**Background**

Rehabilitation clinics need a powered hip and knee exoskeleton for supervised walking practice after spinal injury or stroke. The patient may have no muscle power in the legs. Crutches or rails keep the balance, and a therapist walks behind. One machine serves several patients a day. We plan 50 a year.

**Goals**

- Patients up to 100 kg, with these body sizes: hip to knee 390 to 470 mm, knee to shoe sole 450 to 560 mm, hip breadth 330 to 440 mm.
- The therapist sets leg lengths and pelvis width by hand, without tools. Leg lengths go in steps of 10 mm or finer and can be repeated from a record.
- Walking, sitting down and standing up. Hip 15° back to 95° forward at 80°/s; knee 0 to 100° at 140°/s; ankle 20° down and 10° up, with the toes kept clear in swing.
- If power fails or the stop is pressed, the legs must not fold under a standing patient. A rescuer must then be able to bend them without power or tools.
- Four hours between charges at a mean draw of 70 W.

**Constraints**

- Mass 25 kg.
- At its widest setting it passes a clear doorway of 850 mm.
- It runs on the clinics' packs: 25.55 V, 5.7 Ah, 38 x 68 x 130 mm, 0.7 kg each.
- The clinic's overhead safety line attaches at two points high on the back.
- Patients wear their own shoes.
- Indoor use, with sweat and daily wiping with disinfectant.
- IEC 60601-1 and IEC 80601-2-78 apply. No single fault may defeat the stop, and a pack fire must be kept from the patient.
- Build cost up to EUR 20,000 each. Tooling made only for this product: up to EUR 10,000 in total.

---

### What a 100 kg patient asks of the joints

I size at the longest leg and assume the machine ends up near 29 kg.

- **Knee in stance, bent 15°:** about 118 kg stands above it, and the knee lies 65 mm off the line from hip to ankle. 118 x 9.81 x 0.065 = 75 N m.
- **Hip, thigh raised level:** 16.1 kg of patient's leg and about 8.4 kg of machine, centred 0.33 m out, give 24.5 x 9.81 x 0.33 = 79 N m.
- **Hip sideways in single stance:** I allow 190 N m, an estimate still to be tested.

### Four main choices

| Question | Taken | Alternative | Why it loses |
|---|---|---|---|
| Joint drive | Flat motor and strain wave gear on the joint axis | Motor lying along the thigh, with bevel gears | At a thigh of 370 mm only 20 mm is free between sleeve and knee link |
| Holding without power | Spring-applied brake at hip and knee, with hand release | Self-locking worm gear | A rescuer cannot bend the leg, and friction eats the four hours |
| Leg length | Telescope with index pin | Sets of fixed bars | Needs tools and a stock of bars |
| Ankle | Spring | Motor | Adds a drive at the end of the leg, where it costs most hip torque |

### One drive, four joints

Everything on the joint axis counts twice in the width. The motor is 60 mm across with a 10 mm stack and sits directly behind a size 25 gear.

| | Hip | Knee |
|---|---|---|
| Ratio | 120 | 100 |
| Rated, 0.5 N m x ratio x 0.72 | 43 N m | 36 N m |
| Peak, held by the driver's current limit | 110 N m | 95 N m |
| Needed | 79 N m | 75 N m |
| Speed at 2,900 rpm | 145°/s | 174°/s |

The gear is rated at 47 N m and 110 N m peak. A crossed roller bearing, 40 x 65 x 10, carries the joint from one side, so no second bearing is needed on the leg's inner side. The output link has a rib on its inner face against sideways bending, 9 mm high at the hip and 5 mm at the knee. A 6 mm pin in a groove stops each joint 2° beyond the controller's range.

Sharing housing, gear size, motor, brake and driver board across all four joints makes batches of 200, which serves the build cost.

### When the power goes

The knee brake holds 1.32 x 100 = 132 N m, enough for one leg bent up to about 26°. That is above the gear's 110 N m peak, so I count it as a rare load and must confirm it with the gear's supplier. A quarter turn of a knob on the dome frees the brake and stays put, which leaves the rescuer both hands. The driver tests the brake at each start.

The hips have the same brake and knob. Shorted windings alone would slow them but not hold them, and a standing patient could fold forward there. The brake holds 1.32 x 120 = 158 N m, for the gear's supplier to confirm too. I take 80 kg of patient and machine as centred 0.33 m above the hips: 80 x 9.81 x 0.33 = 259 N m if they lay level, so one leg holds a lean of up to about 37°. The hip brakes add about 0.4 kg in all and make the hip dome as deep as the knee's.

The driver opens each brake at full voltage and then holds it at half, so that the four take 7 W instead of 28. The brake's supplier must confirm that they stay open.

### Legs that change length

An 18 mm rod slides in a reamed sleeve. A 3 mm pin enters a hole every 5 mm, and a cam lever takes out the play. The pin holds by form: the full 129 kg on it is 1,265 N / 7.1 mm² = 179 MPa in shear. Groove, holes and ticks face outward, clear of the fibres that the drive bends. Sideways load in stance does reach them, and is to be tested. Beside the groove the rod's section modulus is about 507 mm³, so the knee brake's 132 N m gives 260 MPa and the hip brake's 158 N m gives 312 MPa; hardened 420 yields above 1,000 MPa.

The shank is the tight one. At its shortest the rod ends 1 mm from the end of its bore, so it cannot be longer. At its longest only 43 mm remains in the sleeve.

### Pelvis width and hip tilt

Two 20 mm guides on each side slide in tubes behind the patient. The lower guide locates and the upper, with 0.15 mm of play, only stops turning, so the pair does not bind. Leg tilt is set with a key by two opposed M8 screws, 38 mm from the axis. They hold by form: 190 N m / 0.038 m = 5 kN on a screw rated 9 kN.

A hip brake's 158 N m tries to turn the guides about each other. They are 48 mm apart, so each takes 3.3 kN. At the widest setting 81 mm of guide stands free: at most 3.3 x 81 = 267 N m, or about 480 MPa beside the lower guide's groove, which suits hardened stainless steel. The tubes reach another 55 mm out of the pelvis block. Both ends are held straight, so about half of 3.3 x 136 = 449 N m bends the tube at the block: 250 MPa in 7075-T6, which yields at about 500. The lower tube's thinner neck starts 10 mm out and gets 3.3 x 58 = 191 N m, about 375 MPa even before its sharp shoulder raises that: it needs a cone like the leg sleeve's, and is to be tested. The 190 N m sideways at each step comes on top; its fatigue must be worked out.

### An ankle without a motor

A spring behind the ankle lifts the toes. With the foot level it is squeezed 17.5 mm at about 11.1 N/mm on a 23 mm lever: 4.5 N m. Foot, shoe and plate need about 3.3 kg x 9.81 x 0.083 m = 2.7 N m. A screw in front sets the upward stop.

### Packs, stop and cables

Two packs give 2 x 25.55 x 5.7 = 291 Wh. They stand behind a back plate whose pockets are blind, with 1.5 mm of aluminium left toward the patient; vents face rearward. The plate's cable opening leads into the pelvis block, whose sides are open along the ducts and must be sealed against hot gas. The stop button has two contacts. Each drops its own relay in the motor supply, and the relays are in series, so one welded contact does not defeat the stop. But one crushed cable could bridge both contacts: separate cables, and feedback from the relays, aren't in the model yet. Leg cables run outside the joints in loops and plug into the driver boards.

### Materials and processes at 50 a year

| Pieces | Material | Process and what it asks |
|---|---|---|
| Drive housings, links, collars, ankle blocks | 7075-T6 | Milled; pockets with cutter radii. Casting dies would break the tooling limit |
| Leg sleeves, beam tubes | 7075-T6 | Turned and reamed; bores masked in anodising |
| Pelvis block, rails, back plate | 6061-T6 | Milled, or laser-cut and pocketed |
| Rods, guides | Stainless 420 | Turned from tube, hardened, ground centreless: one outside diameter |
| Hubs, rotor shafts | 42CrMo4 | Turned |
| Hip elbows, handles | S355 | Bent and welded |
| Foot plates | Spring steel, 3 mm | Laser-cut |
| Drive and backpack covers | PA12 | Printed from powder; walls 2.2 to 2.5 mm |
| Corset, pads, straps | Fabric | Cut and sewn |

The tooling limit settles the covers: five different shells would need five moulds.

### Assembly and service

Each hub and link are screwed together, reamed for their dowels in one pass and numbered as a set. Bearing, ring, seal, hub and link go into the housing, then the gear's two splines. The rotor goes in with its lid and the wave generator. Two long dowels then guide the stator over the magnets, which would otherwise pull it sideways. Brake, encoder and driver board follow. Pelvis and backpack are built next, the legs hung on with their cuffs, cables laid, covers closed, and corset and shoulder straps fitted. A drive cover comes off with four M3 screws, after the release knob.

### Check against the brief

| Target | Verdict |
|---|---|
| Body sizes | Met: thigh 370 to 490; knee to shoe sole 407 to 577; pelvis 320 to 460 mm |
| Setting by hand | Met: 5 mm steps on the legs, with scales |
| Joint ranges | Met: hip −21 to 108°, knee −2 to 112°, ankle 25° down, 15° up |
| Speeds | Met on charged packs: limits 100 and 160°/s. On packs run down to 21 V the knee reaches about 150°/s at rated torque, before cable losses: to be measured, and the cut-off raised if it falls short, which costs running time. At peak torque to be tested |
| 100 kg patient | Static torques met as short peaks, 79 of 110 N m and 75 of 95; that is about twice the rated torque, so the motors' heat must be worked out; sideways load, sitting down and standing up to be tested |
| Toes clear in swing | The spring lifts the foot with 4.5 N m against 2.7; clearance in walking to be tested |
| Own shoes | Plate 290 x 104 mm, but only 94 mm between the strap lugs; wide shoes to be tested |
| Legs hold without power | On one leg the knee holds up to 26° and the hip a lean of about 37°, both with the gear's overload to be confirmed. Deeper bends, as in sitting down, can make the brakes slip; how fast the patient then sinks is to be worked out |
| Release by a rescuer | Brake freed without power or tools; the force to turn the gears backward is to be tested |
| Clinics' packs | Met: room for two |
| Four hours | 291 / 70 = 4.2 h with new packs, a margin of only 4%: to be tested. Aged packs will fall short |
| 25 kg | **Missed:** about 29.4 kg estimated, even with pocketed parts |
| Doorway 850 mm | Met: 2 x (230 + 9 + 101.5) = 681 mm, about 750 with the legs tilted 3° out |
| Safety line | Two 10 kN loops; plate and harness to be tested, but first the corset's hook tape and the straps' cam buckles must give way to closures rated for a fall |
| Single faults in the stop, pack fire, disinfectant, standards | To be tested, after the changes above; the blackened thigh and shin bars would rust and need plating |
| Cost and tooling | Not costed, so open until parts and tools are priced; the common drive and printed covers serve them |

Other weak spots are the 43 mm of rod at the longest shank, the ankle if the whole weight comes through the frame, 78 mm beside the middle of the foot, and the cable loops. The loops bend more tightly than such cable likes, so they are parts to inspect and replace, at an interval that a bending test must set. At the ankle that weight makes 1,265 N x 0.078 m = 99 N m. The bushes are 20 mm apart, so with their share of the weight each takes up to 5.5 kN, 5.4 mm from where the pin bends most: 30 N m, or 305 MPa in a 10 mm pin. Soft 316 yields at about 205 MPa, so the pin is of age-hardened A286, which bears about 600 MPa and is still non-magnetic for its sensor. The fork has 137 mm² beside each bush, which makes 40 MPa. The eversion lock grips by friction: about 15 kN of M6 preload x 0.15 x 0.024 m = 54 N m, so the 99 N m pushes it to the end of its 5° slot. It needs a lock that holds by form, to be tested under the same load.

Release waits for the changes and tests named above, and for the gear supplier's word on the brakes' 132 and 158 N m. Can the clinics live with about 29.4 kg? And may the hours shrink as packs age, or should we enlarge the backpack for a third pack, at 0.7 kg plus the larger housing?

design.py (build123d, millimetres) builds the pieces and their assembly, and ends with product, the parts list, where each made piece names the folder of its shop programs. Part 1 of 4:

FILE: design.py
"""Powered hip and knee gait-training exoskeleton. It faces -x; its left leg is at -y."""

from collections import defaultdict
from functools import cache
from math import acos, atan2, cos, degrees, radians, sin, tan

from build123d import *


# Settings as worn, and their limits
HIP_WIDTH, HIP_WIDTHS = 370, (320, 460)  # between the hip links
THIGH, THIGHS = 430, (370, 490)
SHANK, SHANKS = 490, (420, 590)  # knee axis to floor
LENGTH_STEP, TICK_STEP, TICK_W, TICK_DEPTH = 5, 10, 0.8, 0.2
ANKLE_HEIGHT = 85
PATIENT, LIMB_SHARES = 100, {"thigh": 0.1, "shin": 0.046, "foot": 0.015}  # kg, and what each part of a leg has of it
POSE = {"hip": 2, "knee": 3, "ankle": 8}  # flexion; toes up at the ankle
LIMITS = {"hip": (-21, 108), "knee": (-2, 112), "ankle": (-25, 15)}
TILTS, EVERSIONS = (-3, 4), (0, 5)
THIGH_CUFF_TRAVEL, SHIN_CUFF_TRAVEL, SHIN_CUFF_INWARD, STRAP_TRAVEL = (0, 50), (-5, 35), (0, 30), (-15, 25)
SLIDING, BONDED, PILOT, TIGHT, LEAD_IN = 0.05, 0.04, 0.03, 0.01, 0.5  # three plays and a bearing's interference, on the diameter; chamfer at seats

# Drive outside. Its z runs outward along the joint axis from the inner face, and its tail points to -y.
LEG_PLANE = 22.5
DRUM_R, TAIL_W, TAIL_L, TAIL_CORNER, TAIL_BLEND = 47.5, 52, 158, 11, 12
LINK_R, LINK_T, LINK_TOP, SOCKET_FROM, SOCKET_FLOOR, SOCKET_SCREW, SOCKET_WALL = 44, 7, 92, 45, 57, 74, 4.5
LINK_RIBS, RIB_W, RIB_EDGE, LINK_FILLET = {"hip": 9, "knee": 5}, 54, 2, 3  # the rib on the inner face carries the sideways moment of stance
JOURNAL_ROOT, JOURNAL_FOOT = 4, 8.5  # the seal's journal runs into the link's plate by a round relief
HOUSING_Z, RIM_Z, DECK_Z, COVER_STEP, COVER_WALL = 7.5, 29.5, 36.5, 2.5, 2.2
DOME = [(47.5, 50), (44.5, 68), (37.5, 85), (26, 97), (0, 101.5)]
LINK_STEP = {"hip": 53, "knee": 49.5}
TAIL_ROOF = [(-30, 79), (-TAIL_L, 59)]
COVER_SCREWS_Y, COVER_SCREW_Z = (-82, -128), 33

# Drive inside
MOTOR_TORQUE, EFFICIENCY = 0.5, 0.72
RATIOS, PEAK_TORQUES, SPEEDS = {"hip": 120, "knee": 100}, {"hip": 110, "knee": 95}, {"hip": 100, "knee": 160}
OUTPUT_BEARING, BEARING_Z, BEARING_SHOULDER, CLAMP_GAP = (40, 65, 10), 12.5, 58, 0.15  # each seat is shorter than its ring by the gap
SEAL, SEAL_Z = (45, 52, 4), HOUSING_Z + LEAD_IN
RING_D, RING_PCD, STOP_PIN, STOP_GROOVE, STOP_MARGIN, STOP_ANGLE = 85, 74, 6, 4, 2, sum(LIMITS["knee"]) / 2
HUB_TOP, HUB_PILOT, OUTPUT_PCD, OUTPUT_SEAT = 24.5, 16, 30, 5.5
OUTPUT_DOWEL, OUTPUT_DOWEL_DRILL, OUTPUT_DOWEL_SEAT = (5, 22), 4.8, 8
DIAMOND_D, DIAMOND_LAND, DIAMOND_WAIST = 4.96, 1.8, 4  # a dowel's head: its lands take the torque, and the flexspline's hole may lie 0.05 off along the radius
REDUCER_D, REDUCER_PCD, FLEX_D, FLEX_BOSS, FLEX_BORE, FLEX_PCD, FLEX_WASHER = 85, 75, 64, 3, 24, 32, 1.5  # strain wave size 25, flat type
REGISTER, GUIDE_DOWEL, GUIDE_DOWEL_SEAT, GUIDE_DOWEL_ANGLES = 0.01, (4, 35), 7, (0, 150)  # play of the seats that centre the gear; dowels that lead the stator over the magnets
SPLINE_Z, LID_Z, CUP_Z, FLANGE_TOP, CUP_FLOOR, CUP_TOP, CUP_D = 35.5, 41.5, 46.5, 49.5, 67.5, 72.5, 66
O_RING_Z, O_RING_GROOVE = 44, (82.7, 2)
STATOR_D, STATOR_BORE, STACK_Z, STACK, WINDING, ROTOR_BORE, LEADS_Z = 60, 43, 52, 10, 4.5, 33, 64.5
MOTOR_BEARING, FRONT_BEARING_Z, REAR_BEARING_Z = (12, 21, 5), 43, 66.5
SHAFT_END, SHAFT_BORE, SHAFT_SEAT, SHAFT_FLATS, GENERATOR_Z, SPINDLE_D, SPINDLE_SEAT = 29.5, 6.5, 11.9, 10.2, 35, 5.5, (5, 12)
FLATS_PLAY = 0.1  # off the shaft's flats: the round seat centres the wave generator, and the nut clamps it
BRAKE_D, BRAKE_L, BRAKE_DISC, BRAKE_PCD, REAR_PCD = 56, 14.5, 42, 48, 42
# A quarter turn of the knob on top of each drive's dome cams the brake's armature off, with no power, and stays there past centre.
# At each start the driver tries the shut brake with the motor, and refuses to walk if it is left released
RELEASE_Z, RELEASE_D, RELEASE_FLATS, RELEASE_SHAFT, RELEASE_BOSS, RELEASE_TURN = 6, 6, 4.8, (23.5, 35.5), 31, 90
KNOB_STEM, KNOB_D, KNOB_FOOT, KNOB_SEAT, KNOB_WING = 9.6, 16, 44.5, 46, (22, 9, 7)
SHAFT_RELIEF = 8.9, GENERATOR_Z - 1.2, GENERATOR_Z + 0.3
ENCODER_D, ENCODER_GAP, POLE_RING, MAGNET = 50, 5, (10, 30, 2.8), (4, 2)
POLE_RING_LIFT, MAGNET_TOP, SHAFT_TIP = 0.9, 2.8, 3.3  # above the motor's end
MOTOR_END = CUP_TOP + BRAKE_L
PCB, DRIVER, DRIVER_Y, DRIVER_Z, DRIVER_HOLES, BRIDGE_AT = 1.6, (45, 74), -105, 39.5, (37, 66), (12.5, 10)
LEG_SOCKETS, PEG_AHEAD, PEG_PITCH = [(-5, 20), (-1, -6)], 1.73, 4.7  # Micro-Fit 2x4, right angle
PLUG_RELIEF, PEG_TO_EDGE = (14, 12), 9  # Micro-Fit plugs need the board to end within 10.16 of the pegs
CABLE_D, SENSOR_CABLE_D, HANDLE_CABLE_D, CABLE_SLEEVE, CLIP_REACH = 8, 4.6, 4, 0.3, 8  # the first two are over jacket and sleeve
TAIL_POCKETS = {-69: 36, -106: 11}
INLET_CLIP, OUTLET_CLIP = (19, -62, DECK_Z), (0, -147, 43)

# Telescopes, measured down from the drive's axis
ROD_D, SLEEVE_D, SLEEVE_SPIGOT, SLEEVE_TOP, SLEEVE_END, SLEEVE_SCREW = 18, 27, 24, 113, 258, 122
NECK_D, COLLAR_D, COLLAR_L, LUG_W, LUG_X, LUG_Z, SLIT_W, SLIT_L, PLUNGER_Z = 23, 28, 45, 20, 18, 10, 4.2, 25, 32
LEG_NECK_D, LEG_COLLAR_D, LEG_COLLAR_L, LEG_LUG_X = 25, 30, 40, 19.5  # at the longest shank the rod ends 3 beyond the collar
SLEEVE_TAPER = 12  # neck and spigot run into the tube by slow cones, with no notch
ROD_BORE, GROOVE_W, GROOVE_DEPTH, GROOVE_CORNER, ROD_OVERRUNS, ROD_ROOM = 10, 6.2, 2.5, 0.5, {"thigh": 45, "shank": 11}, 44
INDEX_PIN, INDEX_STROKE, INDEX_THREAD, INDEX_PAD = 3, 3.5, 12, (12, 38)
TICK_R, TICK_RUN_OUT = 0.75, 0.5  # a rod's ticks are round at the root and lie off centre, so that they fade out before the fibres that the drive bends

# Ankle and foot, from the ankle axis
ANKLE_W, ANKLE_HALF, ANKLE_SHELF, ANKLE_TOP, ANKLE_TOWER, ANKLE_SOCKET, ANKLE_DOWEL = 30, 35, 30, 50, 75, 20, 33
ROCKER_T, ROCKER_ARM, STEM_W, ANKLE_PIN, BUSH = 12, 36, 24, 10, (12, 7, 18, 1)
PIN_HEAD = 11.6, 1
FORK_GAP = ROCKER_T + 2 * BUSH[3] + 0.2
FORK_ROOF = ROCKER_ARM * sin(radians(-LIMITS["ankle"][0]))
SPRING_X, STOP_X, SPRING_BORE, SPRING_SEAT, PLUG_D, PLUG_THREAD, PLUG_SPIGOT = 23, -26, 16.5, 67, 18, 11, (8, 12)
TAPPET_D, TAPPET_L, TAPPET_BORE, TAPPET_FLOOR, STOP_L, STOP_BALL, STOP_FLAT = 16.3, 34, 14.5, 6.5, 35, 5.5, 1.6
STOP_Z = STOP_FLAT / cos(radians(LIMITS["ankle"][1])) - STOP_X * tan(radians(LIMITS["ankle"][1]))
TAPPET_Z = TAPPET_D / 2 / cos(radians(POSE["ankle"])) - SPRING_X * tan(radians(POSE["ankle"])) - TAPPET_D / 2
SPRING = {"wire": 2.3, "outer": 14, "active_coils": 16, "free_length": 78, "fitted_length": round(SPRING_SEAT - TAPPET_Z - TAPPET_FLOOR, 2)}  # lifts a level foot with 4.5 N m
SENSOR_SCREWS, SENSOR_T, ANKLE_STRAP_SCREWS = [(-7, 9), (7, 9)], 6, [(-12, 43), (12, 43)]
EVERSION_Z, EVERSION_LOCK, BRACKET, BRACKET_TOE, TOE_H, TOE_FILLET = -54, 24, (44, 28), -92, 14, 8.5
BRACKET_SCREWS_X, BRACKET_SCREW_SPAN, WING_END = (-84, -17, 17), 16, -165
SOLE_T, FOOT_T, FOOT_W, FOOT_INSET, HEEL, TOE, STRAP_X, STRAP_PIVOT, STRAP_LEAN = 10, 3, 104, 78, 62, -228, -70, 12, 22
FOOT_TOP = SOLE_T + FOOT_T - ANKLE_HEIGHT
STRAP_LUG, STRAP_LUG_Y, STRAP_LUG_SCREWS, EAR = (24, 8), 51, (-7, 7), 4.5

# Pelvis and backpack, from the hip axis
LEG_Y = HIP_WIDTH / 2 + LINK_RIBS["hip"] + LEG_PLANE
WIDTH_TRAVEL = [(w - HIP_WIDTH) / 2 for w in HIP_WIDTHS]
BEAM_X, BEAM_Z, GUIDES_Z, GUIDE_D, GUIDE_BORE, GUIDE_L, GUIDE_SOCKET = 110, 180, (156, 204), 20, 12, 177, 24
BEAM_TUBE_D, BEAM_HALF, DUCT, DUCT_SOCKET, GREASE_Y = 25, 143, (14, 12, 99), 12, 116
FLOATING = 0.15  # the lower guide locates the slide; the upper only keeps it from turning
BLOCK_FRONT, BLOCK_BACK, BLOCK_HALF, BLOCK_H, CHANNEL = 92, 128, 88, 104, (15, 26)
BLOCK_SCREWS = [(y, BEAM_Z + z) for y in (-66, -14, 14, 66) for z in (-44.5, 44.5)]
CORSET_SCREWS = [(y, BEAM_Z + z) for y in (-32, 32) for z in (-44.5, 44.5)]
SCALE, SCALE_FROM, SCALE_WINDOW = (19, 3), 68, 4
SCALE_TICKS = [BEAM_HALF - SCALE_FROM - 5 - 2.5 * k for k in range(15)]
END_FRONT, END_BACK, END_BOTTOM, END_TOP, END_INNER, END_OUTER, END_CAP_T, END_WINDOW, WINDOW_FLOOR = 78, 141, 137, 222, 37.5, -17.5, 8, (24, 42, 169), -8
INDEX_RINGS = [LEG_Y + move - END_INNER + DUCT_SOCKET - SCALE_FROM - tick for move, tick in zip(WIDTH_TRAVEL, (SCALE_TICKS[-1], SCALE_TICKS[0]))]
CABLE_MOUTH = 16, 30  # the leg cable starts its bend inside the end housing
END_CAP_SCREWS = [(88, 208), (128, 202), (88, 176), (131, 176)]
ELBOW_D, ELBOW_WALL, ELBOW_R, ELBOW_END, TILT_Z, QUADRANT_T = 25, 3.5, 45, 138, 155, 10
# Two opposed thrust screws in the housing's ears set the hip tilt and hold the quadrant's tongue: 190 N m of stance is 5 kN on one of them
TONGUE_W, TONGUE_ROOM, THRUST_ARM, THRUST_L, TILT_EAR = 18, 4, 38, 20, (13, 16)
TILT_LOCK, RETAINER, END_PLAY = (30, 30), (30, 3), 0.5  # radius and angle of the screw that clamps the quadrant; the ring behind the elbow
ARM_D, ARM_BORE, ARM_FROM, ARM_CABLE, HANDLE_X = 18, 13, 96, 151, 229
KNUCKLE_D, KNUCKLE_Z, HANDLE_D, HANDLE_BORE, HANDLE_FOOT, HANDLE_RISE, HANDLE_R, HANDLE_LEAN, GRIP_L, CAP_H = 26, (141, 171), 20, 16, 166, 46, 60, 14, 124, 4
CAP_RIM = 27, 3  # bore and height of the rim round the button
PACK_FRONT, RAIL_BACK, PACK_BACK, PACK_HALF, PACK_BOTTOM, PACK_SEAM, PACK_TOP = 133, 175, 201, 88, 128, 262, 452
RAIL_T, TOP_RAIL_T, PLATE_HALF, PLATE_TOP, SKIN, PACK_CORNER = 8, 12, 96, 470, 2, 18
RAIL_Y, RAIL_TOP = PACK_HALF - RAIL_T / 2, PACK_TOP - TOP_RAIL_T
RAIL_SCREWS_Z, LID_SCREWS_Z, FLANGE_SCREWS, CORNER_SCREWS_X = (160, 240, 320, 400), (280, 412), [(167, 160), (167, 248)], (141, 168)
TETHER, TETHER_HOLE, TETHER_EDGE = (72, 461), 6, 2
BARRIER, RAIL_WALL, RAIL_POCKET, RAIL_POCKETS_Z = 1.5, 2.5, (154, 19), [(150, 177), (195, 333), (371, 412)]  # floors of the pockets toward the patient and in the rails
VENT, VENT_AT = (24, 6), (53, 142)  # the compartment drains and vents rearward, away from the patient
PLATE_NOTCH, PLATE_WINDOW, PLATE_WINDOW_Z, BUFFER, BUFFER_AT = (64, 22), (48, 34, 24), 146, 20, (62, 245)
BATTERY, BATTERY_Y, BATTERY_Z, LINER = (38, 68, 130), 39, 269, 0.5
TRAY_X, TRAY_W, TRAY_Z, TRAY_SCREWS_Z, CLAMP_Z, CLAMP_H, CLAMP_GROOVES = 173, 64, (218, 330), (232, 318), 300, 12, {11: CABLE_D, 21: HANDLE_CABLE_D}
MAIN, MAIN_X, MAIN_Z, MAIN_HOLES = (150, 92), 143, 390, (140, 82)
BUZZER_AT, SOUND_HOLE, SOUND_PCD = (-46, 35), 2, 8  # on the main board; the holes over it in the cover
BUTTON_AT, SOCKET_AT, GLAND_AT, RADIO, RADIO_X, BUTTON_L = (163, 360), (163, 342), (149, 186), (16, 38, 20), 166, 22
BAIL_X, BAIL_W, BAIL_T, BAIL_R, BAIL_Z, BAIL_STUD_Z, BAIL_PIN_Z = 158, 26, 3, 24, (385, 484), 432, 420

# Cuffs and soft parts. An oval is a corner radius and the straights along x and y.
# The thigh's shell is open on the inner side, where only strap passes between the legs; its ladder strap sets girths of 470 to 660.
# The shin's shell is only a shallow guard in front, on which a calf 143 across still beds. Straps go round sides and back, and the ladder strap opens to a girth of 480.
HOLDER_Y, HOLDER_SCREW_X, HOLDER_BOLT_X, HOLDER_H, BAR_Z, BAR_W, BAR_T = {"hip": -143, "knee": -95}, 18, 37, 40, 3, 30, 6
HOLDER_END, SLOT_CORNER, CUFF_GAP, THIGH_BAR_R, THIGH_SCREW_X, THIGH_SCREWS_Y = 62, 1.8, 3, 23, -25, (-7, 7)
BAR_FACE = LEG_PLANE - BAR_Z + BAR_T
SHELL_T, PAD_T, WEBBING, PADDED, SEAT_BAND_RISE = 3, 8, 2, 4, 25
LADDER, LADDER_LIFT, LADDER_BEND, BUCKLE_HALF, STITCHED = (20, 2.5), 1.8, 15, 20, 0.3
CLAMP_NECK = 9, 6.4, 8  # diameter, across flats, length
CUFFS = {"thigh": {"oval": (62, 66, 24), "height": 80, "shell": (-116, 35), "strap": (184, 268), "inner strap": (10, 176), "rivets": (22, 256), "pad seam": 100,
                   "ladder": (138, 205), "ladder drop": 8, "x": -20, "drop": 24},
         "shin": {"oval": (48, 26, 34), "height": 80, "shell": (-140, -40), "strap": (-62, 89), "tongue": (10, 200), "rivets": (-51, 231), "pad seam": 60,
                  "ladder": (38, 130), "x": -12}}
CUFF_SCREWS, RIVET_Z, SHIN_BAR_R, SHIN_RIVET, ANKLE_RIVET, LONG_RIVET = (-10, 10), 24, 48, 245, 245, 6.1
LADDER_TAILS = {"thigh": [(28, 65), 105], "shin": [(15, 55), 70]}
ANKLE_OVAL, ANKLE_STRAP_H, ANKLE_STRAP_Z = (46, 34, 0), 54, 47
SHOE_OVAL, SHOE_STRAP_W, SHOE_STRAP_RISE = (50, 2 * STRAP_LUG_Y + STRAP_LUG[1] - 100, 0), 56, 38
CORSET_OVAL, CORSET_Z, BELTS, BELT_W, RING_WIRE, RING_LOOP = (87, 47, 100), (86, 371), {256: -10, 184: 34, 132: -26}, 38, 3.5, 3
# The corset's two wings meet under the belly pad, which carries the belts. Both ends of each belt close on the wings with hook and loop:
# as worn the girth is 840, and at 1200 each end still has 135 of tape engaged.
TAPE_T, BELLY_STAND_OFF, BELLY_EDGE, BELT_END, HOOK_END = 1, 4, 140, 40, 110  # the last three are angles round the oval
BELT_OVAL = CORSET_OVAL[0], CORSET_OVAL[1] + BELLY_STAND_OFF, CORSET_OVAL[2]
CORSET_X = BLOCK_FRONT - PADDED - CORSET_OVAL[0] - CORSET_OVAL[1] / 2
BACK_PAD, BACK_PAD_Z, BACK_PAD_R = (190, 216, 35), 346, 12
SHOULDER_Y, SHOULDER_W, SHOULDER_SPLAY, CHEST = 42, 45, 6, (-102.5, 420)
NARROW_W, ADJUSTER, ADJUSTER_FLOOR, CHEST_ADJUSTER_Y = 20, (30, 26, 9), 1, 36  # the webbing's tails let each shoulder strap out by 170 and the chest strap by 70

# Plugs, pin by pin, and the ways along which the fitter leads the cables: rearward, outward and upward from the pelvis, the hip or the ankle
VOLTS, LEG_AMPS = 25.55, 12  # a leg's draw with hip and knee both at rated torque and full speed
LEG_PLUG = ["VMOT", "VMOT", "VLOG", "ENABLE", "GND", "GND", "CANH", "CANL"]
ENCODER_PLUG = ["+5V", "GND", "SCK", "MISO", "MOSI", "CS", "ROTOR_CLK", "ROTOR_DATA"]
MOTOR_PLUG, BRAKE_PLUG, ANKLE_PLUG = ["U", "V", "W"], ["VBRAKE", "BRAKE"], ["+3V3", "ANKLE", "GND"]
BATTERY_PLUG, THERMISTOR_PLUG = ["GND", "PACK"], ["TEMP", "GND"]
CHARGE_PLUG = ["CHARGE", "GND", "PLUGGED"]  # the socket's switch contact lies on its sleeve until a plug goes in
POWER_PLUG, RADIO_PLUG = ["VSWITCH", "VLOG", "RING", "GND"], ["+3V3", "GND", "RADIO_RX", "RADIO_TX"]
HANDLE_PLUGS = {"left": ["STEP", "GND"], "right": ["VLOG", "STOP1", "VLOG", "STOP2"]}
LEG_CABLE_WAY = [(186, 13, 225), (182, 14, 190), (158, 16, 176), (126, 28, 179), (BEAM_X, 62, BEAM_Z), (BEAM_X, 218, BEAM_Z), (95, 253, 162), (40, 247, 120),
                 (-30, 243, 72), (-68, 239, 10), (-62, 235, -44)]
THIGH_CABLE_WAY = [(14, 25, -195), (52, 24, -272), (116, 22, -360), (142, 20, -430), (100, 18, -484)]
ANKLE_CABLE_WAY = [(-28, 22, 200), (-60, 16, 150), (-15, 18, 122), (42, 18, 114), (48, 18, 75), (6, 19, 45)]
HANDLE_CABLE_WAY = [(152, 170, 222), (155, 55, 188), (177, 24, 208)]
ENCODER_WAY = [(0, -31, 86), (-1, -36, 75), (-9, -55, 66)]  # in the drive's own frame

# ISO metric: pitch, tap drill, clearance hole
METRIC = {3: (0.5, 2.5, 3.4), 4: (0.7, 3.3, 4.5), 5: (0.8, 4.2, 5.5), 6: (1, 5, 6.6), 8: (1.25, 6.8, 9), 12: (1.75, 10.2, 13), 18: (1.5, SPRING_BORE, 20)}
WASHER_T = 1.6
X, Y, Z = Vector(1, 0, 0), Vector(0, 1, 0), Vector(0, 0, 1)
ABOVE, BELOW, CUT = (Align.CENTER, Align.CENTER, Align.MIN), (Align.CENTER, Align.CENTER, Align.MAX), Mode.SUBTRACT


# ---------------------------------------------------------------- Features

def at(point, way=Z, x=None):
    return Plane(point, x_dir=x, z_dir=way).location


def polar(r, angle):
    return r * cos(radians(angle)), r * sin(radians(angle))


def ring_of(count, pcd, z, start=0):
    return [(*polar(pcd / 2, start + 360 * k / count), z) for k in range(count)]


def corners(size, z, y=0):
    return [(i * size[0] / 2, y + j * size[1] / 2, z) for i in (-1, 1) for j in (-1, 1)]


def turn(*outline, mode=Mode.ADD):
    """Revolves an outline of (diameter, z) corners about z. A third number chamfers that corner."""
    points = [Vector(p[0] / 2, p[1]) for p in outline]
    broken = []
    for k, (corner, p) in enumerate(zip(outline, points)):
        beside = points[k - 1], points[(k + 1) % len(points)]
        broken += [p + (q - p).normalized() * corner[2] for q in beside] if len(corner) > 2 else [p]
    revolve(Face(Wire.make_polygon([(p.X, 0, p.Y) for p in broken])), Axis.Z, mode=mode)


def tube(bore, outside, z0, z1, mode=Mode.ADD):
    turn((bore, z0), (outside, z0), (outside, z1), (bore, z1), mode=mode)


def drill(d, depth, points, face=Z):
    """Holes that start at the points, in a face that looks along face."""
    with Locations([at(p, face) for p in points]):
        Cylinder(d / 2, depth, align=BELOW, mode=CUT)


def drill_point(d, points):
    """The cone that a 118 degree drill leaves under a blind hole."""
    with Locations(points):
        Cone(0, d / 2, 0.3 * d, align=BELOW, mode=CUT)


def countersink(d, points, face=Z):
    with Locations([at(p, face) for p in points]):
        Cone(0, d / 2, d / 2, align=BELOW, mode=CUT)


def seat(d, depth, points, face=Z):
    """Bores with a lead-in."""
    section = Plane.XZ * outline((0, 0), (d / 2 + LEAD_IN, 0), (d / 2, -LEAD_IN), (d / 2, -depth), (0, -depth))
    with Locations([at(p, face) for p in points]):
        add(Solid.revolve(section, 360, Axis.Z), mode=CUT)


def tap(m, depth, points, face=Z):
    """Blind threads, with the tap drill three pitches deeper."""
    drill(m, depth, points, face)
    drill(METRIC[m][1], depth + 3 * METRIC[m][0], points, face)


def clearance(m, depth, points, face=Z, sunk=False):
    drill(METRIC[m][2], depth, points, face)
    if sunk:
        countersink(2.24 * m, points, face)  # ISO 10642


def outline(*points):
    """A face through (x, y) corners. A third number rounds that corner."""
    face = Face(Wire.make_polygon([p[:2] for p in points]))
    for x, y, *radius in points:
        if radius:
            face = face.fillet_2d(radius[0], [face.vertices().sort_by_distance((x, y, 0))[0]])
    return face if face.normal_at().Z > 0 else -face


def arc_slot(radius, angles, width, pin):
    """A slot about the origin whose ends stop a pin at the two angles."""
    play = degrees((width - pin) / 2 / radius)
    with BuildSketch(mode=Mode.PRIVATE) as slot:
        SlotArc(Edge.make_circle(radius, start_angle=angles[0] + play, end_angle=angles[1] - play), width)
    return slot.sketch


def stations(route, offset=0):
    """A route is a start, a heading and steps: a length, or a (radius, angle) turning left. Gives each step's points, offset to the right."""
    (x, y), heading, steps = route
    here, beside = Vector(x, y), lambda p, h: p + Vector(polar(offset, h - 90))
    for step in steps:
        if isinstance(step, tuple):
            radius, angle = step[0] * (1 if step[1] > 0 else -1), step[1]
            centre = here + Vector(polar(radius, heading + 90))
            marks = [(centre + Vector(polar(radius, heading + angle * f - 90)), heading + angle * f) for f in (0, 0.5, 1)]
        else:
            marks = [(here, heading), (here + Vector(polar(step, heading)), heading)]
        yield [beside(*mark) for mark in marks]
        here, heading = marks[-1]


def alongside(route, first, offset, *beyond):
    """The route that runs on the right of another from its step first onward, and then goes on."""
    _, heading, steps = route
    beside = [(step[0] + offset * (1 if step[1] > 0 else -1), step[1]) if isinstance(step, tuple) else step for step in steps[first:]]
    return tuple(list(stations(route, offset))[first][0])[:2], heading + sum(step[1] for step in steps[:first] if isinstance(step, tuple)), [*beside, *beyond]


def band(route, thickness, width):
    """A strip on the right of a route, as wide above z = 0 as below."""
    sides = [list(stations(route, offset)) for offset in (0, thickness)]
    edges = [Edge.make_line(*p) if len(p) == 2 else Edge.make_three_point_arc(*p) for side in sides for p in side]
    edges += [Edge.make_line(sides[0][k][k], sides[1][k][k]) for k in (0, -1)]
    extrude(Face(Wire.combine(edges)[0]), width / 2, both=True)


def on_oval(oval, angle, grow=0):
    radius, along_x, along_y = oval
    x, y = polar(1, angle)
    return Vector((radius + grow) * x + along_x / 2 * (1 if x > 0 else -1), (radius + grow) * y + along_y / 2 * (1 if y > 0 else -1))


def round_oval(oval, start, end, grow=0):
    """The route round an oval, between two angles of its outward normal."""
    steps, angle = [], start
    for quarter in range(start // 90 + 1, end // 90 + 1):
        if straight := oval[1 if quarter % 2 else 2]:
            steps, angle = [*steps, (oval[0] + grow, 90 * quarter - angle), straight], 90 * quarter
    return tuple(on_oval(oval, start, grow))[:2], start + 90, [*steps, (oval[0] + grow, end - angle)]


def channel(width, legs, radius):
    """The route inside a U whose web lies on the x axis and whose legs point to +y."""
    return (-width / 2, legs), -90, [legs - radius, (radius, 90), width - 2 * radius, (radius, 90), legs - radius]


# ---------------------------------------------------------------- Drive

def stop_pin_at(side, z):
    return (*polar(RING_PCD / 2, -90 + side * STOP_ANGLE), z)


def stop_holes(z):
    return [stop_pin_at(side, z) for side in (-1, 1)]


def ring_screws(z):
    """Ten of twelve places: the stop pins take the other two."""
    return [p for p in ring_of(12, RING_PCD, z) if all((Vector(p) - Vector(pin)).length > 2 * STOP_PIN for pin in stop_holes(z))]


def output_screws(z):
    return [p for k, p in enumerate(ring_of(8, OUTPUT_PCD, z)) if k % 4]


def output_dowels(z):
    """Hub and link are screwed together on their pilot, drilled and reamed 5 H7 in one pass, numbered, and stay a set.
    The dowels' diamond heads stand in the flexspline, which its own pilot centres."""
    return ring_of(2, FLEX_PCD, z)


def guide_dowels(z):
    return [(*polar(REDUCER_PCD / 2, angle), z) for angle in GUIDE_DOWEL_ANGLES]


def reducer_holes(z0, z1):
    clearance(3, z1 - z0, ring_of(12, REDUCER_PCD, z1, 15))
    drill(GUIDE_DOWEL[0] + 0.1, z1 - z0, guide_dowels(z1))


def keyhole(inset):
    with BuildSketch(mode=Mode.PRIVATE) as plan:
        Circle(DRUM_R - inset)
        Rectangle(TAIL_W - 2 * inset, TAIL_L - inset, align=(Align.CENTER, Align.MAX))
        fillet(plan.vertices().group_by(Axis.Y)[1], TAIL_BLEND + inset)
        fillet(plan.vertices().group_by(Axis.Y)[0], TAIL_CORNER - inset)
    return plan.sketch


def make_drive_housing():
    bearing_d, bearing_top, recess = OUTPUT_BEARING[1], BEARING_Z + OUTPUT_BEARING[2], BEARING_Z + CLAMP_GAP
    with BuildPart() as housing:
        extrude(Pos(Z=HOUSING_Z) * keyhole(0), RIM_Z - HOUSING_Z)
        extrude(Pos(Z=RIM_Z) * keyhole(COVER_STEP), DECK_Z - RIM_Z)
        tube(0, 2 * (DRUM_R - COVER_STEP) - 0.4, DECK_Z, FLANGE_TOP)
        with Locations(corners(DRIVER_HOLES, DECK_Z, DRIVER_Y)):
            Cylinder(3.25, DRIVER_Z - DECK_Z, align=ABOVE)
        with Locations(OUTLET_CLIP):
            Cylinder(4, OUTLET_CLIP[2] - DECK_Z, align=BELOW)
        seat(REDUCER_D, FLANGE_TOP - SPLINE_Z, [(0, 0, FLANGE_TOP)])  # circular spline, 85 H6
        drill(FLEX_D + 3, 10, [(0, 0, SPLINE_Z)])
        drill(BEARING_SHOULDER, SPLINE_Z, [(0, 0, SPLINE_Z)])
        drill(RING_D + 0.4, recess - HOUSING_Z, [(0, 0, HOUSING_Z)], -Z)
        seat(bearing_d, bearing_top - recess, [(0, 0, recess)], -Z)  # crossed roller bearing, 65 H7
        tap(3, 7, ring_of(12, REDUCER_PCD, SPLINE_Z, 15))
        drill(GUIDE_DOWEL[0] - PILOT, GUIDE_DOWEL_SEAT + 0.5, guide_dowels(SPLINE_Z))
        tap(4, 8, ring_screws(recess), -Z)
        drill(STOP_PIN - PILOT, 7.5, stop_holes(recess), -Z)  # reamed under size to grip the pin
        seat(SLEEVE_SPIGOT, TAIL_L - SLEEVE_TOP + 1, [(0, -TAIL_L, LEG_PLANE)], -Y)
        drill(ROD_D + 0.5, TAIL_L - ROD_ROOM, [(0, -TAIL_L, LEG_PLANE)], -Y)
        tap(3, 6, corners(DRIVER_HOLES, DRIVER_Z, DRIVER_Y))
        tap(3, 5, [OUTLET_CLIP])
        for side in (-1, 1):
            tap(3, 5, [(side * INLET_CLIP[0], *INLET_CLIP[1:])])
            tap(5, 12, [(side * HOLDER_SCREW_X, y, HOUSING_Z) for y in HOLDER_Y.values()], -Z)
            tap(3, 6.5, [(side * (TAIL_W / 2 - COVER_STEP), y, COVER_SCREW_Z) for y in COVER_SCREWS_Y], X * side)
            drill(5, TAIL_W / 2, [(side * TAIL_W / 2, -SLEEVE_SCREW, LEG_PLANE)], X * side)  # M5
            with BuildSketch(Plane.XY.offset(HOUSING_Z)):  # lightening pockets
                for y, length in TAIL_POCKETS.items():
                    with Locations((side * 17.25, y)):
                        RectangleRounded(11, length, 4.5)
            extrude(amount=19, mode=CUT)
    return housing.part


def make_bearing_ring():
    with BuildPart() as ring:
        turn((SEAL[1], HOUSING_Z, LEAD_IN), (RING_D, HOUSING_Z), (RING_D, BEARING_Z, LEAD_IN), (BEARING_SHOULDER, BEARING_Z),
             (BEARING_SHOULDER - 1, BEARING_Z - 0.5), (SEAL[1], BEARING_Z - 0.5))
        clearance(4, 5, ring_screws(HOUSING_Z), -Z, sunk=True)
        drill(STOP_PIN + PILOT, 5, stop_holes(HOUSING_Z), -Z)  # reamed: it backs the stop pin close to the link
    return ring.part


def make_output_hub():
    journal, flange, shoulder, top = OUTPUT_BEARING[0] + TIGHT, OUTPUT_BEARING[0] + 6, BEARING_Z + OUTPUT_BEARING[2], HUB_TOP + FLEX_BOSS
    end = BEARING_Z + CLAMP_GAP
    with BuildPart() as hub:
        turn((0, BEARING_Z - 2), (HUB_PILOT - PILOT, BEARING_Z - 2, LEAD_IN), (HUB_PILOT - PILOT, end), (journal, end, LEAD_IN), (journal, shoulder),
             (flange, shoulder), (flange, HUB_TOP), (FLEX_BORE - REGISTER, HUB_TOP), (FLEX_BORE - REGISTER, top, LEAD_IN), (0, top))
        drill(5, HUB_TOP - BEARING_Z, output_screws(HUB_TOP))  # M5
        drill(OUTPUT_DOWEL[0], HUB_TOP - BEARING_Z, output_dowels(HUB_TOP))  # 5 H7
        drill(4, HUB_TOP - BEARING_Z, ring_of(8, FLEX_PCD, HUB_TOP, 22.5))  # M4
        drill(SPINDLE_SEAT[0], SPINDLE_SEAT[1] + 1, [(0, 0, top)])
    return hub.part


def socket_top(tube_d):
    return LEG_PLANE + tube_d / 2 + SOCKET_WALL


def output_link(joint, tube_d, pin_side=1):
    half, top = tube_d / 2 + SOCKET_WALL, socket_top(tube_d)
    middle, swing = 270 + pin_side * (STOP_ANGLE - sum(LIMITS[joint]) / 2), (LIMITS[joint][1] - LIMITS[joint][0]) / 2 + STOP_MARGIN
    shoulder, flank, step, inner = polar(LINK_R, 35), (half + 6, 53), LINK_STEP[joint], -LINK_RIBS[joint]
    with BuildPart() as link:
        with BuildSketch() as plate:
            Circle(LINK_R)
            add(outline(shoulder, (*flank, 30), (half, LINK_TOP), (-half, LINK_TOP), (-flank[0], flank[1], 30), (-shoulder[0], shoulder[1])))
        extrude(amount=LINK_T)
        with BuildSketch():
            add(plate.sketch)
            with Locations((0, SOCKET_FROM - 2 * LINK_FILLET)):
                Rectangle(2 * LINK_R, LINK_TOP, align=(Align.CENTER, Align.MIN), mode=Mode.INTERSECT)
        extrude(amount=top)
        revolve(Plane.XZ * outline((0, LINK_T), (step, LINK_T, LINK_FILLET), (step, top), (0, top)), Axis.Z, mode=CUT)
        extrude(Plane.YZ * outline((0, LINK_T), (SOCKET_FROM, LINK_T, LINK_FILLET), (SOCKET_FROM, top), (0, top)), LINK_R, both=True, mode=CUT)
        with BuildSketch() as rib:
            add(plate.sketch)
            with Locations((0, LINK_TOP / 2)):
                SlotCenterToCenter(LINK_TOP, RIB_W, rotation=90, mode=Mode.INTERSECT)
        extrude(rib.sketch, inner, dir=Z)
        fillet(link.edges().group_by(Axis.Z)[0], RIB_EDGE)
        for side in (-1, 1):  # bevels along the socket
            bevel = outline((side * 7, top), (side * 30, top), (side * 30, top - 23))
            extrude(Plane.XZ * bevel, -LINK_TOP, mode=CUT)
        turn((0, LINK_T), (SEAL[0], LINK_T), (SEAL[0], BEARING_Z, LEAD_IN), (0, BEARING_Z))
        tube(SEAL[0], SEAL[0] + JOURNAL_ROOT, LINK_T, JOURNAL_FOOT)
        with Locations((0, 0, JOURNAL_FOOT)):
            Torus(SEAL[0] / 2 + JOURNAL_ROOT, JOURNAL_ROOT, mode=CUT)
        seat(HUB_PILOT, 2.5, [(0, 0, BEARING_Z)])
        clearance(5, BEARING_Z - inner, output_screws(inner), -Z)
        drill(9, OUTPUT_SEAT - inner, output_screws(inner), -Z)
        drill(OUTPUT_DOWEL[0], OUTPUT_DOWEL_SEAT, output_dowels(BEARING_Z))  # 5 H7, blind, so that the dowels are shut in
        drill_point(OUTPUT_DOWEL_DRILL, output_dowels(BEARING_Z - OUTPUT_DOWEL_SEAT))
        extrude(Pos(Z=LINK_T) * arc_slot(RING_PCD / 2, (middle - swing, middle + swing), STOP_PIN + 0.6, STOP_PIN), STOP_GROOVE, dir=-Z, mode=CUT)
        seat(tube_d + 0.1 * (joint == "hip"), LINK_TOP - SOCKET_FLOOR, [(0, LINK_TOP, LEG_PLANE)], Y)
        clearance(6, top - LEG_PLANE, [(0, SOCKET_SCREW, top)])
        drill(6, LEG_PLANE - inner, [(0, SOCKET_SCREW, inner)], -Z)  # M6
    return link.part


def make_left_hip_link():
    return output_link("hip", ELBOW_D, 1)


def make_right_hip_link():
    return output_link("hip", ELBOW_D, -1)


def make_knee_link():
    return output_link("knee", ROD_D)


def make_flexspline_washer():
    with BuildPart() as washer:
        tube(FLEX_BORE, 40, 0, FLEX_WASHER)
        clearance(4, FLEX_WASHER, ring_of(8, FLEX_PCD, FLEX_WASHER, 22.5))
    return washer.part


def make_reducer_lid():
    outside, bore, top = REDUCER_D - REGISTER, MOTOR_BEARING[1] - TIGHT, FRONT_BEARING_Z + MOTOR_BEARING[2]
    with BuildPart() as lid:
        turn((18, LID_Z + 0.5), (FLEX_D + 2, LID_Z + 0.5), (FLEX_D + 3, LID_Z), (outside, LID_Z, 0.3), (outside, CUP_Z), (28, CUP_Z), (28, top),
             (bore, top, LEAD_IN), (bore, FRONT_BEARING_Z), (18, FRONT_BEARING_Z))
        tube(O_RING_GROOVE[0], REDUCER_D, O_RING_Z - O_RING_GROOVE[1] / 2, O_RING_Z + O_RING_GROOVE[1] / 2, CUT)
        reducer_holes(LID_Z, CUP_Z)
    return lid.part


def make_motor_cup():
    outside, bore, bearing, lip = REDUCER_D - REGISTER, STATOR_D + 0.05, MOTOR_BEARING[1], REAR_BEARING_Z + MOTOR_BEARING[2] + 0.2  # the rear bearing floats
    with BuildPart() as cup:
        turn((bore, CUP_Z, LEAD_IN), (outside, CUP_Z, 0.3), (outside, FLANGE_TOP), (CUP_D, FLANGE_TOP), (CUP_D, CUP_TOP, 2), (18, CUP_TOP), (18, lip), (bearing, lip),
             (bearing, CUP_FLOOR, 0.3), (STATOR_D - 2, CUP_FLOOR), (STATOR_D - 2, STACK_Z + STACK), (bore, STACK_Z + STACK))
        reducer_holes(CUP_Z, FLANGE_TOP)
        drill(3, CUP_TOP - CUP_FLOOR, ring_of(3, BRAKE_PCD, CUP_TOP))  # M3
        with BuildSketch(Plane.XY.offset(LEADS_Z - 2)), Locations((0, -CUP_D / 2)):  # way out for the phase leads
            RectangleRounded(13, 16, 3.5)
        extrude(amount=CUP_TOP, mode=CUT)
    return cup.part


def make_rotor_shaft():
    journal, width, shoulder = MOTOR_BEARING[0] + TIGHT, MOTOR_BEARING[2], 14.5
    drum, magnets, ring_z = ROTOR_BORE - PILOT, (STACK_Z - 2, STACK_Z + STACK + 2), MOTOR_END + POLE_RING_LIFT
    land, end, tip, (root, *relief) = SHAFT_SEAT - REGISTER, POLE_RING[0] - PILOT, MOTOR_END + SHAFT_TIP, SHAFT_RELIEF
    with BuildPart() as shaft:
        turn((SHAFT_BORE, SHAFT_END), (10, SHAFT_END, LEAD_IN), (10, relief[0]), (root, relief[0]), (root, relief[1]), (land, relief[1], 0.3),  # M10 x 0.75
             (land, FRONT_BEARING_Z), (journal, FRONT_BEARING_Z + 0.3), (journal, FRONT_BEARING_Z + width), (shoulder, FRONT_BEARING_Z + width),
             (shoulder, magnets[0] - 1), (34.5, magnets[0] - 1), (34.5, magnets[0]), (drum, magnets[0]), (drum, magnets[1], LEAD_IN), (shoulder, magnets[1]),
             (shoulder, REAR_BEARING_Z), (journal, REAR_BEARING_Z), (journal, REAR_BEARING_Z + width), (land, REAR_BEARING_Z + width + 0.3),
             (land, ring_z, 0.3), (end, ring_z), (end, tip, 0.3), (SHAFT_BORE, tip))
        for z, way in ((FRONT_BEARING_Z, BELOW), (CUP_TOP + 0.5, ABOVE)):  # flats for wave generator and brake
            with Locations([(side * (SHAFT_FLATS - FLATS_PLAY + 4) / 2, 0, z) for side in (-1, 1)]):
                Box(4, journal, BRAKE_L + 1, align=way, mode=CUT)
    return shaft.part


def make_encoder_spindle():
    foot, top, end = HUB_TOP + FLEX_BOSS, MOTOR_END + MAGNET_TOP - 0.5, SPINDLE_SEAT[0] + PILOT
    with BuildPart() as spindle:
        turn((0, foot - SPINDLE_SEAT[1]), (end, foot - SPINDLE_SEAT[1], LEAD_IN), (end, foot), (SPINDLE_D, foot), (SPINDLE_D, top), (0, top))
        drill(MAGNET[0] + 0.1, MAGNET[1] - 0.5, [(0, 0, top)])
    return spindle.part


def make_encoder_board():
    with BuildPart() as board:
        tube(0, ENCODER_D, 0, PCB)
        drill(3.2, PCB, ring_of(3, REAR_PCD, PCB, 90))
    return board.part


def bare_board(size, holes, sockets=()):
    with BuildPart() as board:
        with BuildSketch():
            RectangleRounded(*size, 3)
            for (x, y), way in sockets:
                with Locations([(x + side * PEG_PITCH / 2, y + way * PEG_AHEAD) for side in (-1, 1)]):
                    Circle(1.5, mode=CUT)
                with Locations((x, y + way * (PEG_AHEAD + PEG_TO_EDGE + PLUG_RELIEF[1] / 2))):
                    RectangleRounded(*PLUG_RELIEF, 1, mode=CUT)
        extrude(amount=PCB)
        drill(3.2, PCB, corners(holes, PCB))
    return board.part


def make_driver_board():
    return bare_board(DRIVER, DRIVER_HOLES, zip(LEG_SOCKETS, (1, -1)))


def make_thermal_pad():
    with BuildPart() as pad:
        Box(15, 20, DRIVER_Z - DECK_Z - 0.5, align=ABOVE)
    return pad.part


@cache
def drive_skin(inset):
    """Dome and tail, blended. It runs on below the rim."""
    rows = [Vector(p) for p in DOME]
    slopes = [Y, *((b - a).normalized() for a, b in zip(rows, rows[2:])), -X]
    dome = [(p.X - inset * t.Y, p.Y + inset * t.X) for p, t in zip(rows, slopes)]
    (ridge_y, ridge_z), (end_y, end_z), base = *TAIL_ROOF, RIM_Z - 10 - inset
    with BuildPart() as skin:
        with BuildSketch(Plane.YZ):
            with BuildLine():
                Spline(dome, tangents=[(0, 1), (-1, 0)])
                Polyline(dome[-1], (0, base), (dome[0][0], base), dome[0])
            make_face()
        revolve(axis=Axis.Z)
        with BuildPart() as tail:
            side = outline((0, base), (0, ridge_z - inset), (ridge_y, ridge_z - inset, 40 - inset), (end_y + inset, end_z - inset, 14 - inset), (end_y + inset, base))
            extrude(Plane.YZ * side, TAIL_W / 2 - inset, both=True)
            fillet(tail.edges().filter_by(lambda e: abs(e.center().X) > 1 and e.center().Z > base + 1 and e.center().Y < -1), TAIL_CORNER - inset)
        dome_edges = [e for f in skin.faces() if f.bounding_box().max.Y > 20 and f.center().Z > base + 1 for e in f.edges()]
        tail_edges = [e for f in skin.faces() if f.bounding_box().max.Y < 0 for e in f.edges()]
        fillet([e for e in dome_edges if e in tail_edges], TAIL_BLEND + inset)
    return skin.part

def drive_cover(joint, inlet):
    """inlet: the side, along x, at which the cable comes in. The next cable leaves the end on the other side."""
    outlet_d = CABLE_D if joint == "hip" else SENSOR_CABLE_D
    with BuildPart() as cover:
        add(drive_skin(0))
        with Locations(at((0, KNOB_FOOT, CUP_TOP + RELEASE_Z), Y, X)):  # boss for the release knob
            Cylinder(KNOB_D / 2, KNOB_FOOT - RELEASE_BOSS, align=BELOW)
            Cylinder(KNOB_STEM / 2 + 0.4, KNOB_FOOT - RELEASE_BOSS, align=BELOW, mode=CUT)
        add(drive_skin(COVER_WALL), mode=CUT)
        split(bisect_by=Plane.XY.offset(RIM_Z))
        drill(SLEEVE_SPIGOT + 0.6, 2 * COVER_WALL, [(0, -TAIL_L, LEG_PLANE)], -Y)
        for side in (-1, 1):
            clearance(3, 3, [(side * TAIL_W / 2, y, COVER_SCREW_Z) for y in COVER_SCREWS_Y], X * side)
        with BuildSketch(Plane.YZ.offset(inlet * 20)), Locations((INLET_CLIP[1] + CLIP_REACH, RIM_Z)):
            SlotCenterToCenter(2 * (INLET_CLIP[2] + 1 - RIM_Z) + CABLE_D, CABLE_D + 3, rotation=90)
        extrude(amount=inlet * 12, mode=CUT)
        with BuildSketch(Plane.XZ.offset(TAIL_L - 6)), Locations((-inlet * CLIP_REACH, RIM_Z)):
            SlotCenterToCenter(2 * (OUTLET_CLIP[2] + 1 - RIM_Z) + outlet_d, outlet_d + 2, rotation=90)
        extrude(amount=7, mode=CUT)
    return cover.part


def make_left_hip_cover():
    return drive_cover("hip", -1)


def make_right_hip_cover():
    return drive_cover("hip", 1)


def make_left_knee_cover():
    return drive_cover("knee", 1)


def make_right_knee_cover():
    return drive_cover("knee", -1)


def release_flats(play):
    with BuildSketch(mode=Mode.PRIVATE) as section:
        Circle((RELEASE_D + play) / 2)
        Rectangle(RELEASE_FLATS + play, 2 * RELEASE_D, mode=Mode.INTERSECT)
    return Pos(Z=RELEASE_SHAFT[1]) * section.sketch


def make_release_knob():
    skirt, (length, width, high) = KNOB_FOOT + 0.5, KNOB_WING
    with BuildPart() as knob:
        turn((0, RELEASE_BOSS + 0.5), (KNOB_STEM, RELEASE_BOSS + 0.5, LEAD_IN), (KNOB_STEM, skirt), (KNOB_D, skirt), (KNOB_D, skirt + 2, LEAD_IN), (0, skirt + 2))
        with BuildSketch(Plane.XY.offset(skirt)):
            SlotOverall(length, width)
        extrude(amount=high)
        fillet(knob.edges().group_by(Axis.Z)[-1], 1)
        extrude(release_flats(0.3), RELEASE_D, dir=-Z, mode=CUT)
        clearance(3, KNOB_SEAT - RELEASE_BOSS, [(0, 0, KNOB_SEAT)])
        drill(6.2, high, [(0, 0, KNOB_SEAT)], -Z)
    return knob.part


# ---------------------------------------------------------------- Telescopes

def clamp_slit(end, inward):
    """The slit toward +x in a collar or neck whose mouth is at z = end."""
    with BuildSketch(Plane.YZ, mode=Mode.PRIVATE) as slit, Locations((0, end)):
        SlotOverall(2 * SLIT_L, SLIT_W, rotation=90)
    extrude(slit.sketch, 2 * LUG_X, mode=CUT)
    return [(2 * LUG_X, 0, end + inward * PLUNGER_Z)]


def make_leg_sleeve():
    length, tail = SLEEVE_END - SLEEVE_TOP, SLEEVE_END - TAIL_L
    with BuildPart() as sleeve:
        turn((ROD_D, 0, LEAD_IN), (LEG_NECK_D - BONDED, 0, LEAD_IN), (LEG_NECK_D - BONDED, LEG_COLLAR_L), (SLEEVE_D, LEG_COLLAR_L + SLEEVE_TAPER), (SLEEVE_D, tail - SLEEVE_TAPER),
             (SLEEVE_SPIGOT - BONDED, tail), (SLEEVE_SPIGOT - BONDED, length, LEAD_IN), (ROD_D, length))
        clamp_slit(0, 1)
        drill(GROOVE_W, LEG_NECK_D, [(0, LEG_NECK_D / 2, PLUNGER_Z)], Y)
        drill(5.2, SLEEVE_SPIGOT, [(SLEEVE_SPIGOT / 2, 0, SLEEVE_END - SLEEVE_SCREW)], X)  # two screw tips pin it without squeezing the bore
    return sleeve.part


def collar_blank(outside, length, lug_x):
    nose = lug_x + 9
    with BuildPart() as collar:
        with BuildSketch() as plan:
            Circle(outside / 2)
            Rectangle(nose, LUG_W, align=(Align.MIN, Align.CENTER))
            fillet(plan.vertices().filter_by(lambda v: 0 < v.X < lug_x), 6)
        extrude(amount=length)
        side = outline((-outside, 0), (nose, 0, 8), (nose, 19, 14), (outside / 2 + 0.5, length), (-outside, length))
        extrude(Plane.XZ * side, outside, both=True, mode=Mode.INTERSECT)
        clearance(6, LUG_W, [(lug_x, LUG_W / 2, LUG_Z)], Y)
    return collar.part


def make_clamp_collar():
    with BuildPart() as collar:
        add(collar_blank(COLLAR_D, COLLAR_L, LUG_X))
        seat(NECK_D, COLLAR_L, [(0, 0, COLLAR_L)])
        plunger = clamp_slit(0, 1)
        drill(7, LUG_X - 1, plunger, X)
        drill(6, 2 * LUG_X, plunger, X)  # M6
        drill(3, COLLAR_D / 2, [(-COLLAR_D / 2, 0, BEAM_HALF - GREASE_Y)], -X)  # M3, grease hole
    return collar.part


def make_leg_collar():
    """It takes the index plunger on either side."""
    with BuildPart() as collar:
        add(collar_blank(LEG_COLLAR_D, LEG_COLLAR_L, LEG_LUG_X))
        with BuildSketch(Plane.XY.offset(SLIT_L)) as pads:
            Circle(LEG_COLLAR_D / 2)
            Rectangle(*INDEX_PAD)
            fillet(pads.vertices().filter_by(lambda v: abs(v.Y) > 1), 2.1)
        extrude(amount=LEG_COLLAR_L - SLIT_L)
        seat(LEG_NECK_D, LEG_COLLAR_L, [(0, 0, LEG_COLLAR_L)])
        clamp_slit(0, 1)
        drill(6, INDEX_PAD[1], [(0, INDEX_PAD[1] / 2, PLUNGER_Z)], Y)  # M6
    return collar.part


def rod_stops(settings, foot):
    """Where the plunger stands on a rod at the shortest and the longest setting."""
    return [length - foot - SLEEVE_END + PLUNGER_Z for length in settings]


THIGH_STOPS, SHANK_STOPS = rod_stops(THIGHS, SOCKET_FLOOR), rod_stops(SHANKS, ANKLE_HEIGHT + ANKLE_SOCKET)
TICK_PATH = ROD_D / 2 - TICK_DEPTH + TICK_R + TICK_RUN_OUT
GUIDE_STOPS = [round(LEG_Y - END_INNER + GUIDE_SOCKET - BEAM_HALF + PLUNGER_Z + move) for move in WIDTH_TRAVEL]


def detents(d, stops):
    return [(d / 2 - GROOVE_DEPTH, 0, z) for z in range(stops[0], stops[1] + 1, LENGTH_STEP)]


def ticks(stops):
    return range(stops[0] - PLUNGER_Z, stops[1] - PLUNGER_Z + 1, TICK_STEP)


def ground_tube(d, length, bore, play=SLIDING):
    turn((bore, 0), (d - play, 0, 1), (d - play, length, 1), (bore, length))


def detent_groove(d, stops):
    with BuildPart(mode=Mode.PRIVATE) as groove:
        with BuildSketch(Plane.YZ.offset(d / 2)), Locations((0, sum(stops) / 2)):
            SlotOverall(stops[1] - stops[0] + 6.1, GROOVE_W, rotation=90)
        extrude(amount=-GROOVE_DEPTH)
        fillet(groove.edges().group_by(Axis.X)[0], GROOVE_CORNER)
    add(groove.part, mode=CUT)


def leg_rod(stops, overrun, cross_d, cross_z):
    """Groove, index holes and ticks face outward, where the drive's torque doesn't stress the tube."""
    with BuildPart() as rod:
        ground_tube(ROD_D, stops[1] + overrun, ROD_BORE)
        detent_groove(ROD_D, stops)
        drill(INDEX_PIN + 0.1, ROD_BORE / 2, detents(ROD_D, stops), X)
        with Locations([(-TICK_RUN_OUT, 0, z) for z in ticks(stops)]):
            Torus(TICK_PATH, TICK_R, rotation=(0, 0, 180), mode=CUT)
        drill(cross_d, ROD_D, [(ROD_D / 2, 0, cross_z)], X)
    return rod.part


def make_thigh_rod():
    return leg_rod(THIGH_STOPS, ROD_OVERRUNS["thigh"], 6.2, SOCKET_SCREW - SOCKET_FLOOR)


def make_shank_rod():
    return leg_rod(SHANK_STOPS, ROD_OVERRUNS["shank"], 6, ANKLE_DOWEL - ANKLE_SOCKET)


def pelvis_guide(grooved):
    with BuildPart() as guide:
        ground_tube(GUIDE_D, GUIDE_L, GUIDE_BORE, SLIDING if grooved else FLOATING)
        if grooved:
            detent_groove(GUIDE_D, GUIDE_STOPS)
            countersink(1.6, detents(GUIDE_D, GUIDE_STOPS), X)
        drill(5.2, GUIDE_D, [(GUIDE_D / 2, 0, GUIDE_SOCKET / 2)], X)
    return guide.part


def make_upper_guide():
    return pelvis_guide(False)


def make_lower_guide():
    return pelvis_guide(True)


# ---------------------------------------------------------------- Ankle and foot

def make_ankle_block():
    side = outline((-ANKLE_HALF, FORK_ROOF), (-19, FORK_ROOF, 4.5), (-11, -13, 10), (11, -13, 10), (19, FORK_ROOF, 4.5), (ANKLE_HALF, FORK_ROOF),
                   (ANKLE_HALF, ANKLE_TOWER, 3), (11, ANKLE_TOWER, 3), (11, ANKLE_TOP), (-16, ANKLE_TOP, 3), (-16, ANKLE_SHELF), (-ANKLE_HALF, ANKLE_SHELF))
    with BuildPart() as block:
        extrude(Plane.XZ * side, ANKLE_W / 2, both=True)
        with Locations((0, 0, FORK_ROOF)):
            Box(2 * ANKLE_HALF, FORK_GAP, 30, align=BELOW, mode=CUT)
        with Locations([(SPRING_X, s * ANKLE_W / 2, ANKLE_TOP) for s in (-1, 1)]):  # the spring tower is slimmer
            Box(30, 6, 30, align=ABOVE, mode=CUT)
        seat(ROD_D, ANKLE_TOP - ANKLE_SOCKET, [(0, 0, ANKLE_TOP)])
        drill(SPRING_BORE, ANKLE_TOWER, [(SPRING_X, 0, ANKLE_TOWER)])
        drill(PLUG_D, PLUG_THREAD, [(SPRING_X, 0, ANKLE_TOWER)])  # M18 x 1.5
        drill(8, ANKLE_SHELF - FORK_ROOF, [(STOP_X, 0, ANKLE_SHELF)])  # M8
        drill(BUSH[0], ANKLE_W, [(0, ANKLE_W / 2, 0)], Y)
        drill(6, ANKLE_W, [(0, ANKLE_W / 2, ANKLE_DOWEL)], Y)
        for s in (-1, 1):
            drill(3, (ANKLE_W - FORK_GAP) / 2, [(x, s * ANKLE_W / 2, z) for x, z in SENSOR_SCREWS], Y * s)  # M3
            tap(4, 7, [(x, s * ANKLE_W / 2, z) for x, z in ANKLE_STRAP_SCREWS], Y * s)
    return block.part


def eversion_lock(x):
    """It lies off centre by half the range. The rocker is turned round for the right leg."""
    return Vector(x, *polar(EVERSION_LOCK, 90 - EVERSIONS[1] / 2)) + Z * EVERSION_Z


def make_ankle_rocker():
    half = [(STEM_W / 2, EVERSION_Z - 8), (STEM_W / 2, -14, 5), (ROCKER_ARM, -6, 2), (ROCKER_ARM, 0)]
    with BuildPart() as rocker:
        with BuildSketch(Plane.XZ) as side:
            add(outline(*half, *[(-p[0], *p[1:]) for p in reversed(half)]))
            Circle(10)
            fillet(side.vertices().filter_by(lambda v: abs(v.Y) < 0.1 and abs(v.X) < STEM_W / 2), 3.5)
        extrude(amount=ROCKER_T / 2, both=True)
        seat(ANKLE_PIN, ROCKER_T, [(0, ROCKER_T / 2, 0)], Y)  # 10 H7
        drill(6.1, STEM_W, [(STEM_W / 2, 0, EVERSION_Z)], X)
        drill(6, STEM_W, [eversion_lock(STEM_W / 2)], X)  # M6
    return rocker.part


def make_ankle_pin():  # its head is shut in between the outer bush and the sensor
    end, (head, high) = ANKLE_W / 2 - 0.5, PIN_HEAD
    with BuildPart() as pin:
        turn((0, -end), (ANKLE_PIN - PILOT, -end, LEAD_IN), (ANKLE_PIN - PILOT, end - high), (head, end - high), (head, end, 0.2), (0, end))
        drill(MAGNET[0] + 0.1, MAGNET[1], [(0, 0, end)])
    return pin.part


def make_ankle_tappet():
    with BuildPart() as tappet:
        with Locations((0, 0, TAPPET_D / 2)):
            Sphere(TAPPET_D / 2)
        turn((0, TAPPET_D / 2), (TAPPET_D, TAPPET_D / 2), (TAPPET_D, TAPPET_L, 0.3), (0, TAPPET_L))
        drill(TAPPET_BORE, TAPPET_L - TAPPET_FLOOR, [(0, 0, TAPPET_L)])
    return tappet.part


def make_ankle_spring():
    with BuildPart() as spring:
        tube(SPRING["outer"] - 2 * SPRING["wire"], SPRING["outer"], 0, SPRING["fitted_length"])
    return spring.part


def make_spring_plug():  # sets the spring's preload
    length, (spigot, reach) = ANKLE_TOWER - SPRING_SEAT, PLUG_SPIGOT
    with BuildPart() as plug:
        turn((0, -reach), (spigot, -reach, 1), (spigot, 0), (PLUG_D, 0, 1), (PLUG_D, length, 1), (0, length))  # M18 x 1.5
        with Locations((0, 0, length)):
            Box(PLUG_D, 2, 2, align=BELOW, mode=CUT)
    return plug.part


def bracket_screws(z):
    return [(x, side * BRACKET_SCREW_SPAN / 2, z) for x in BRACKET_SCREWS_X for side in (-1, 1)]
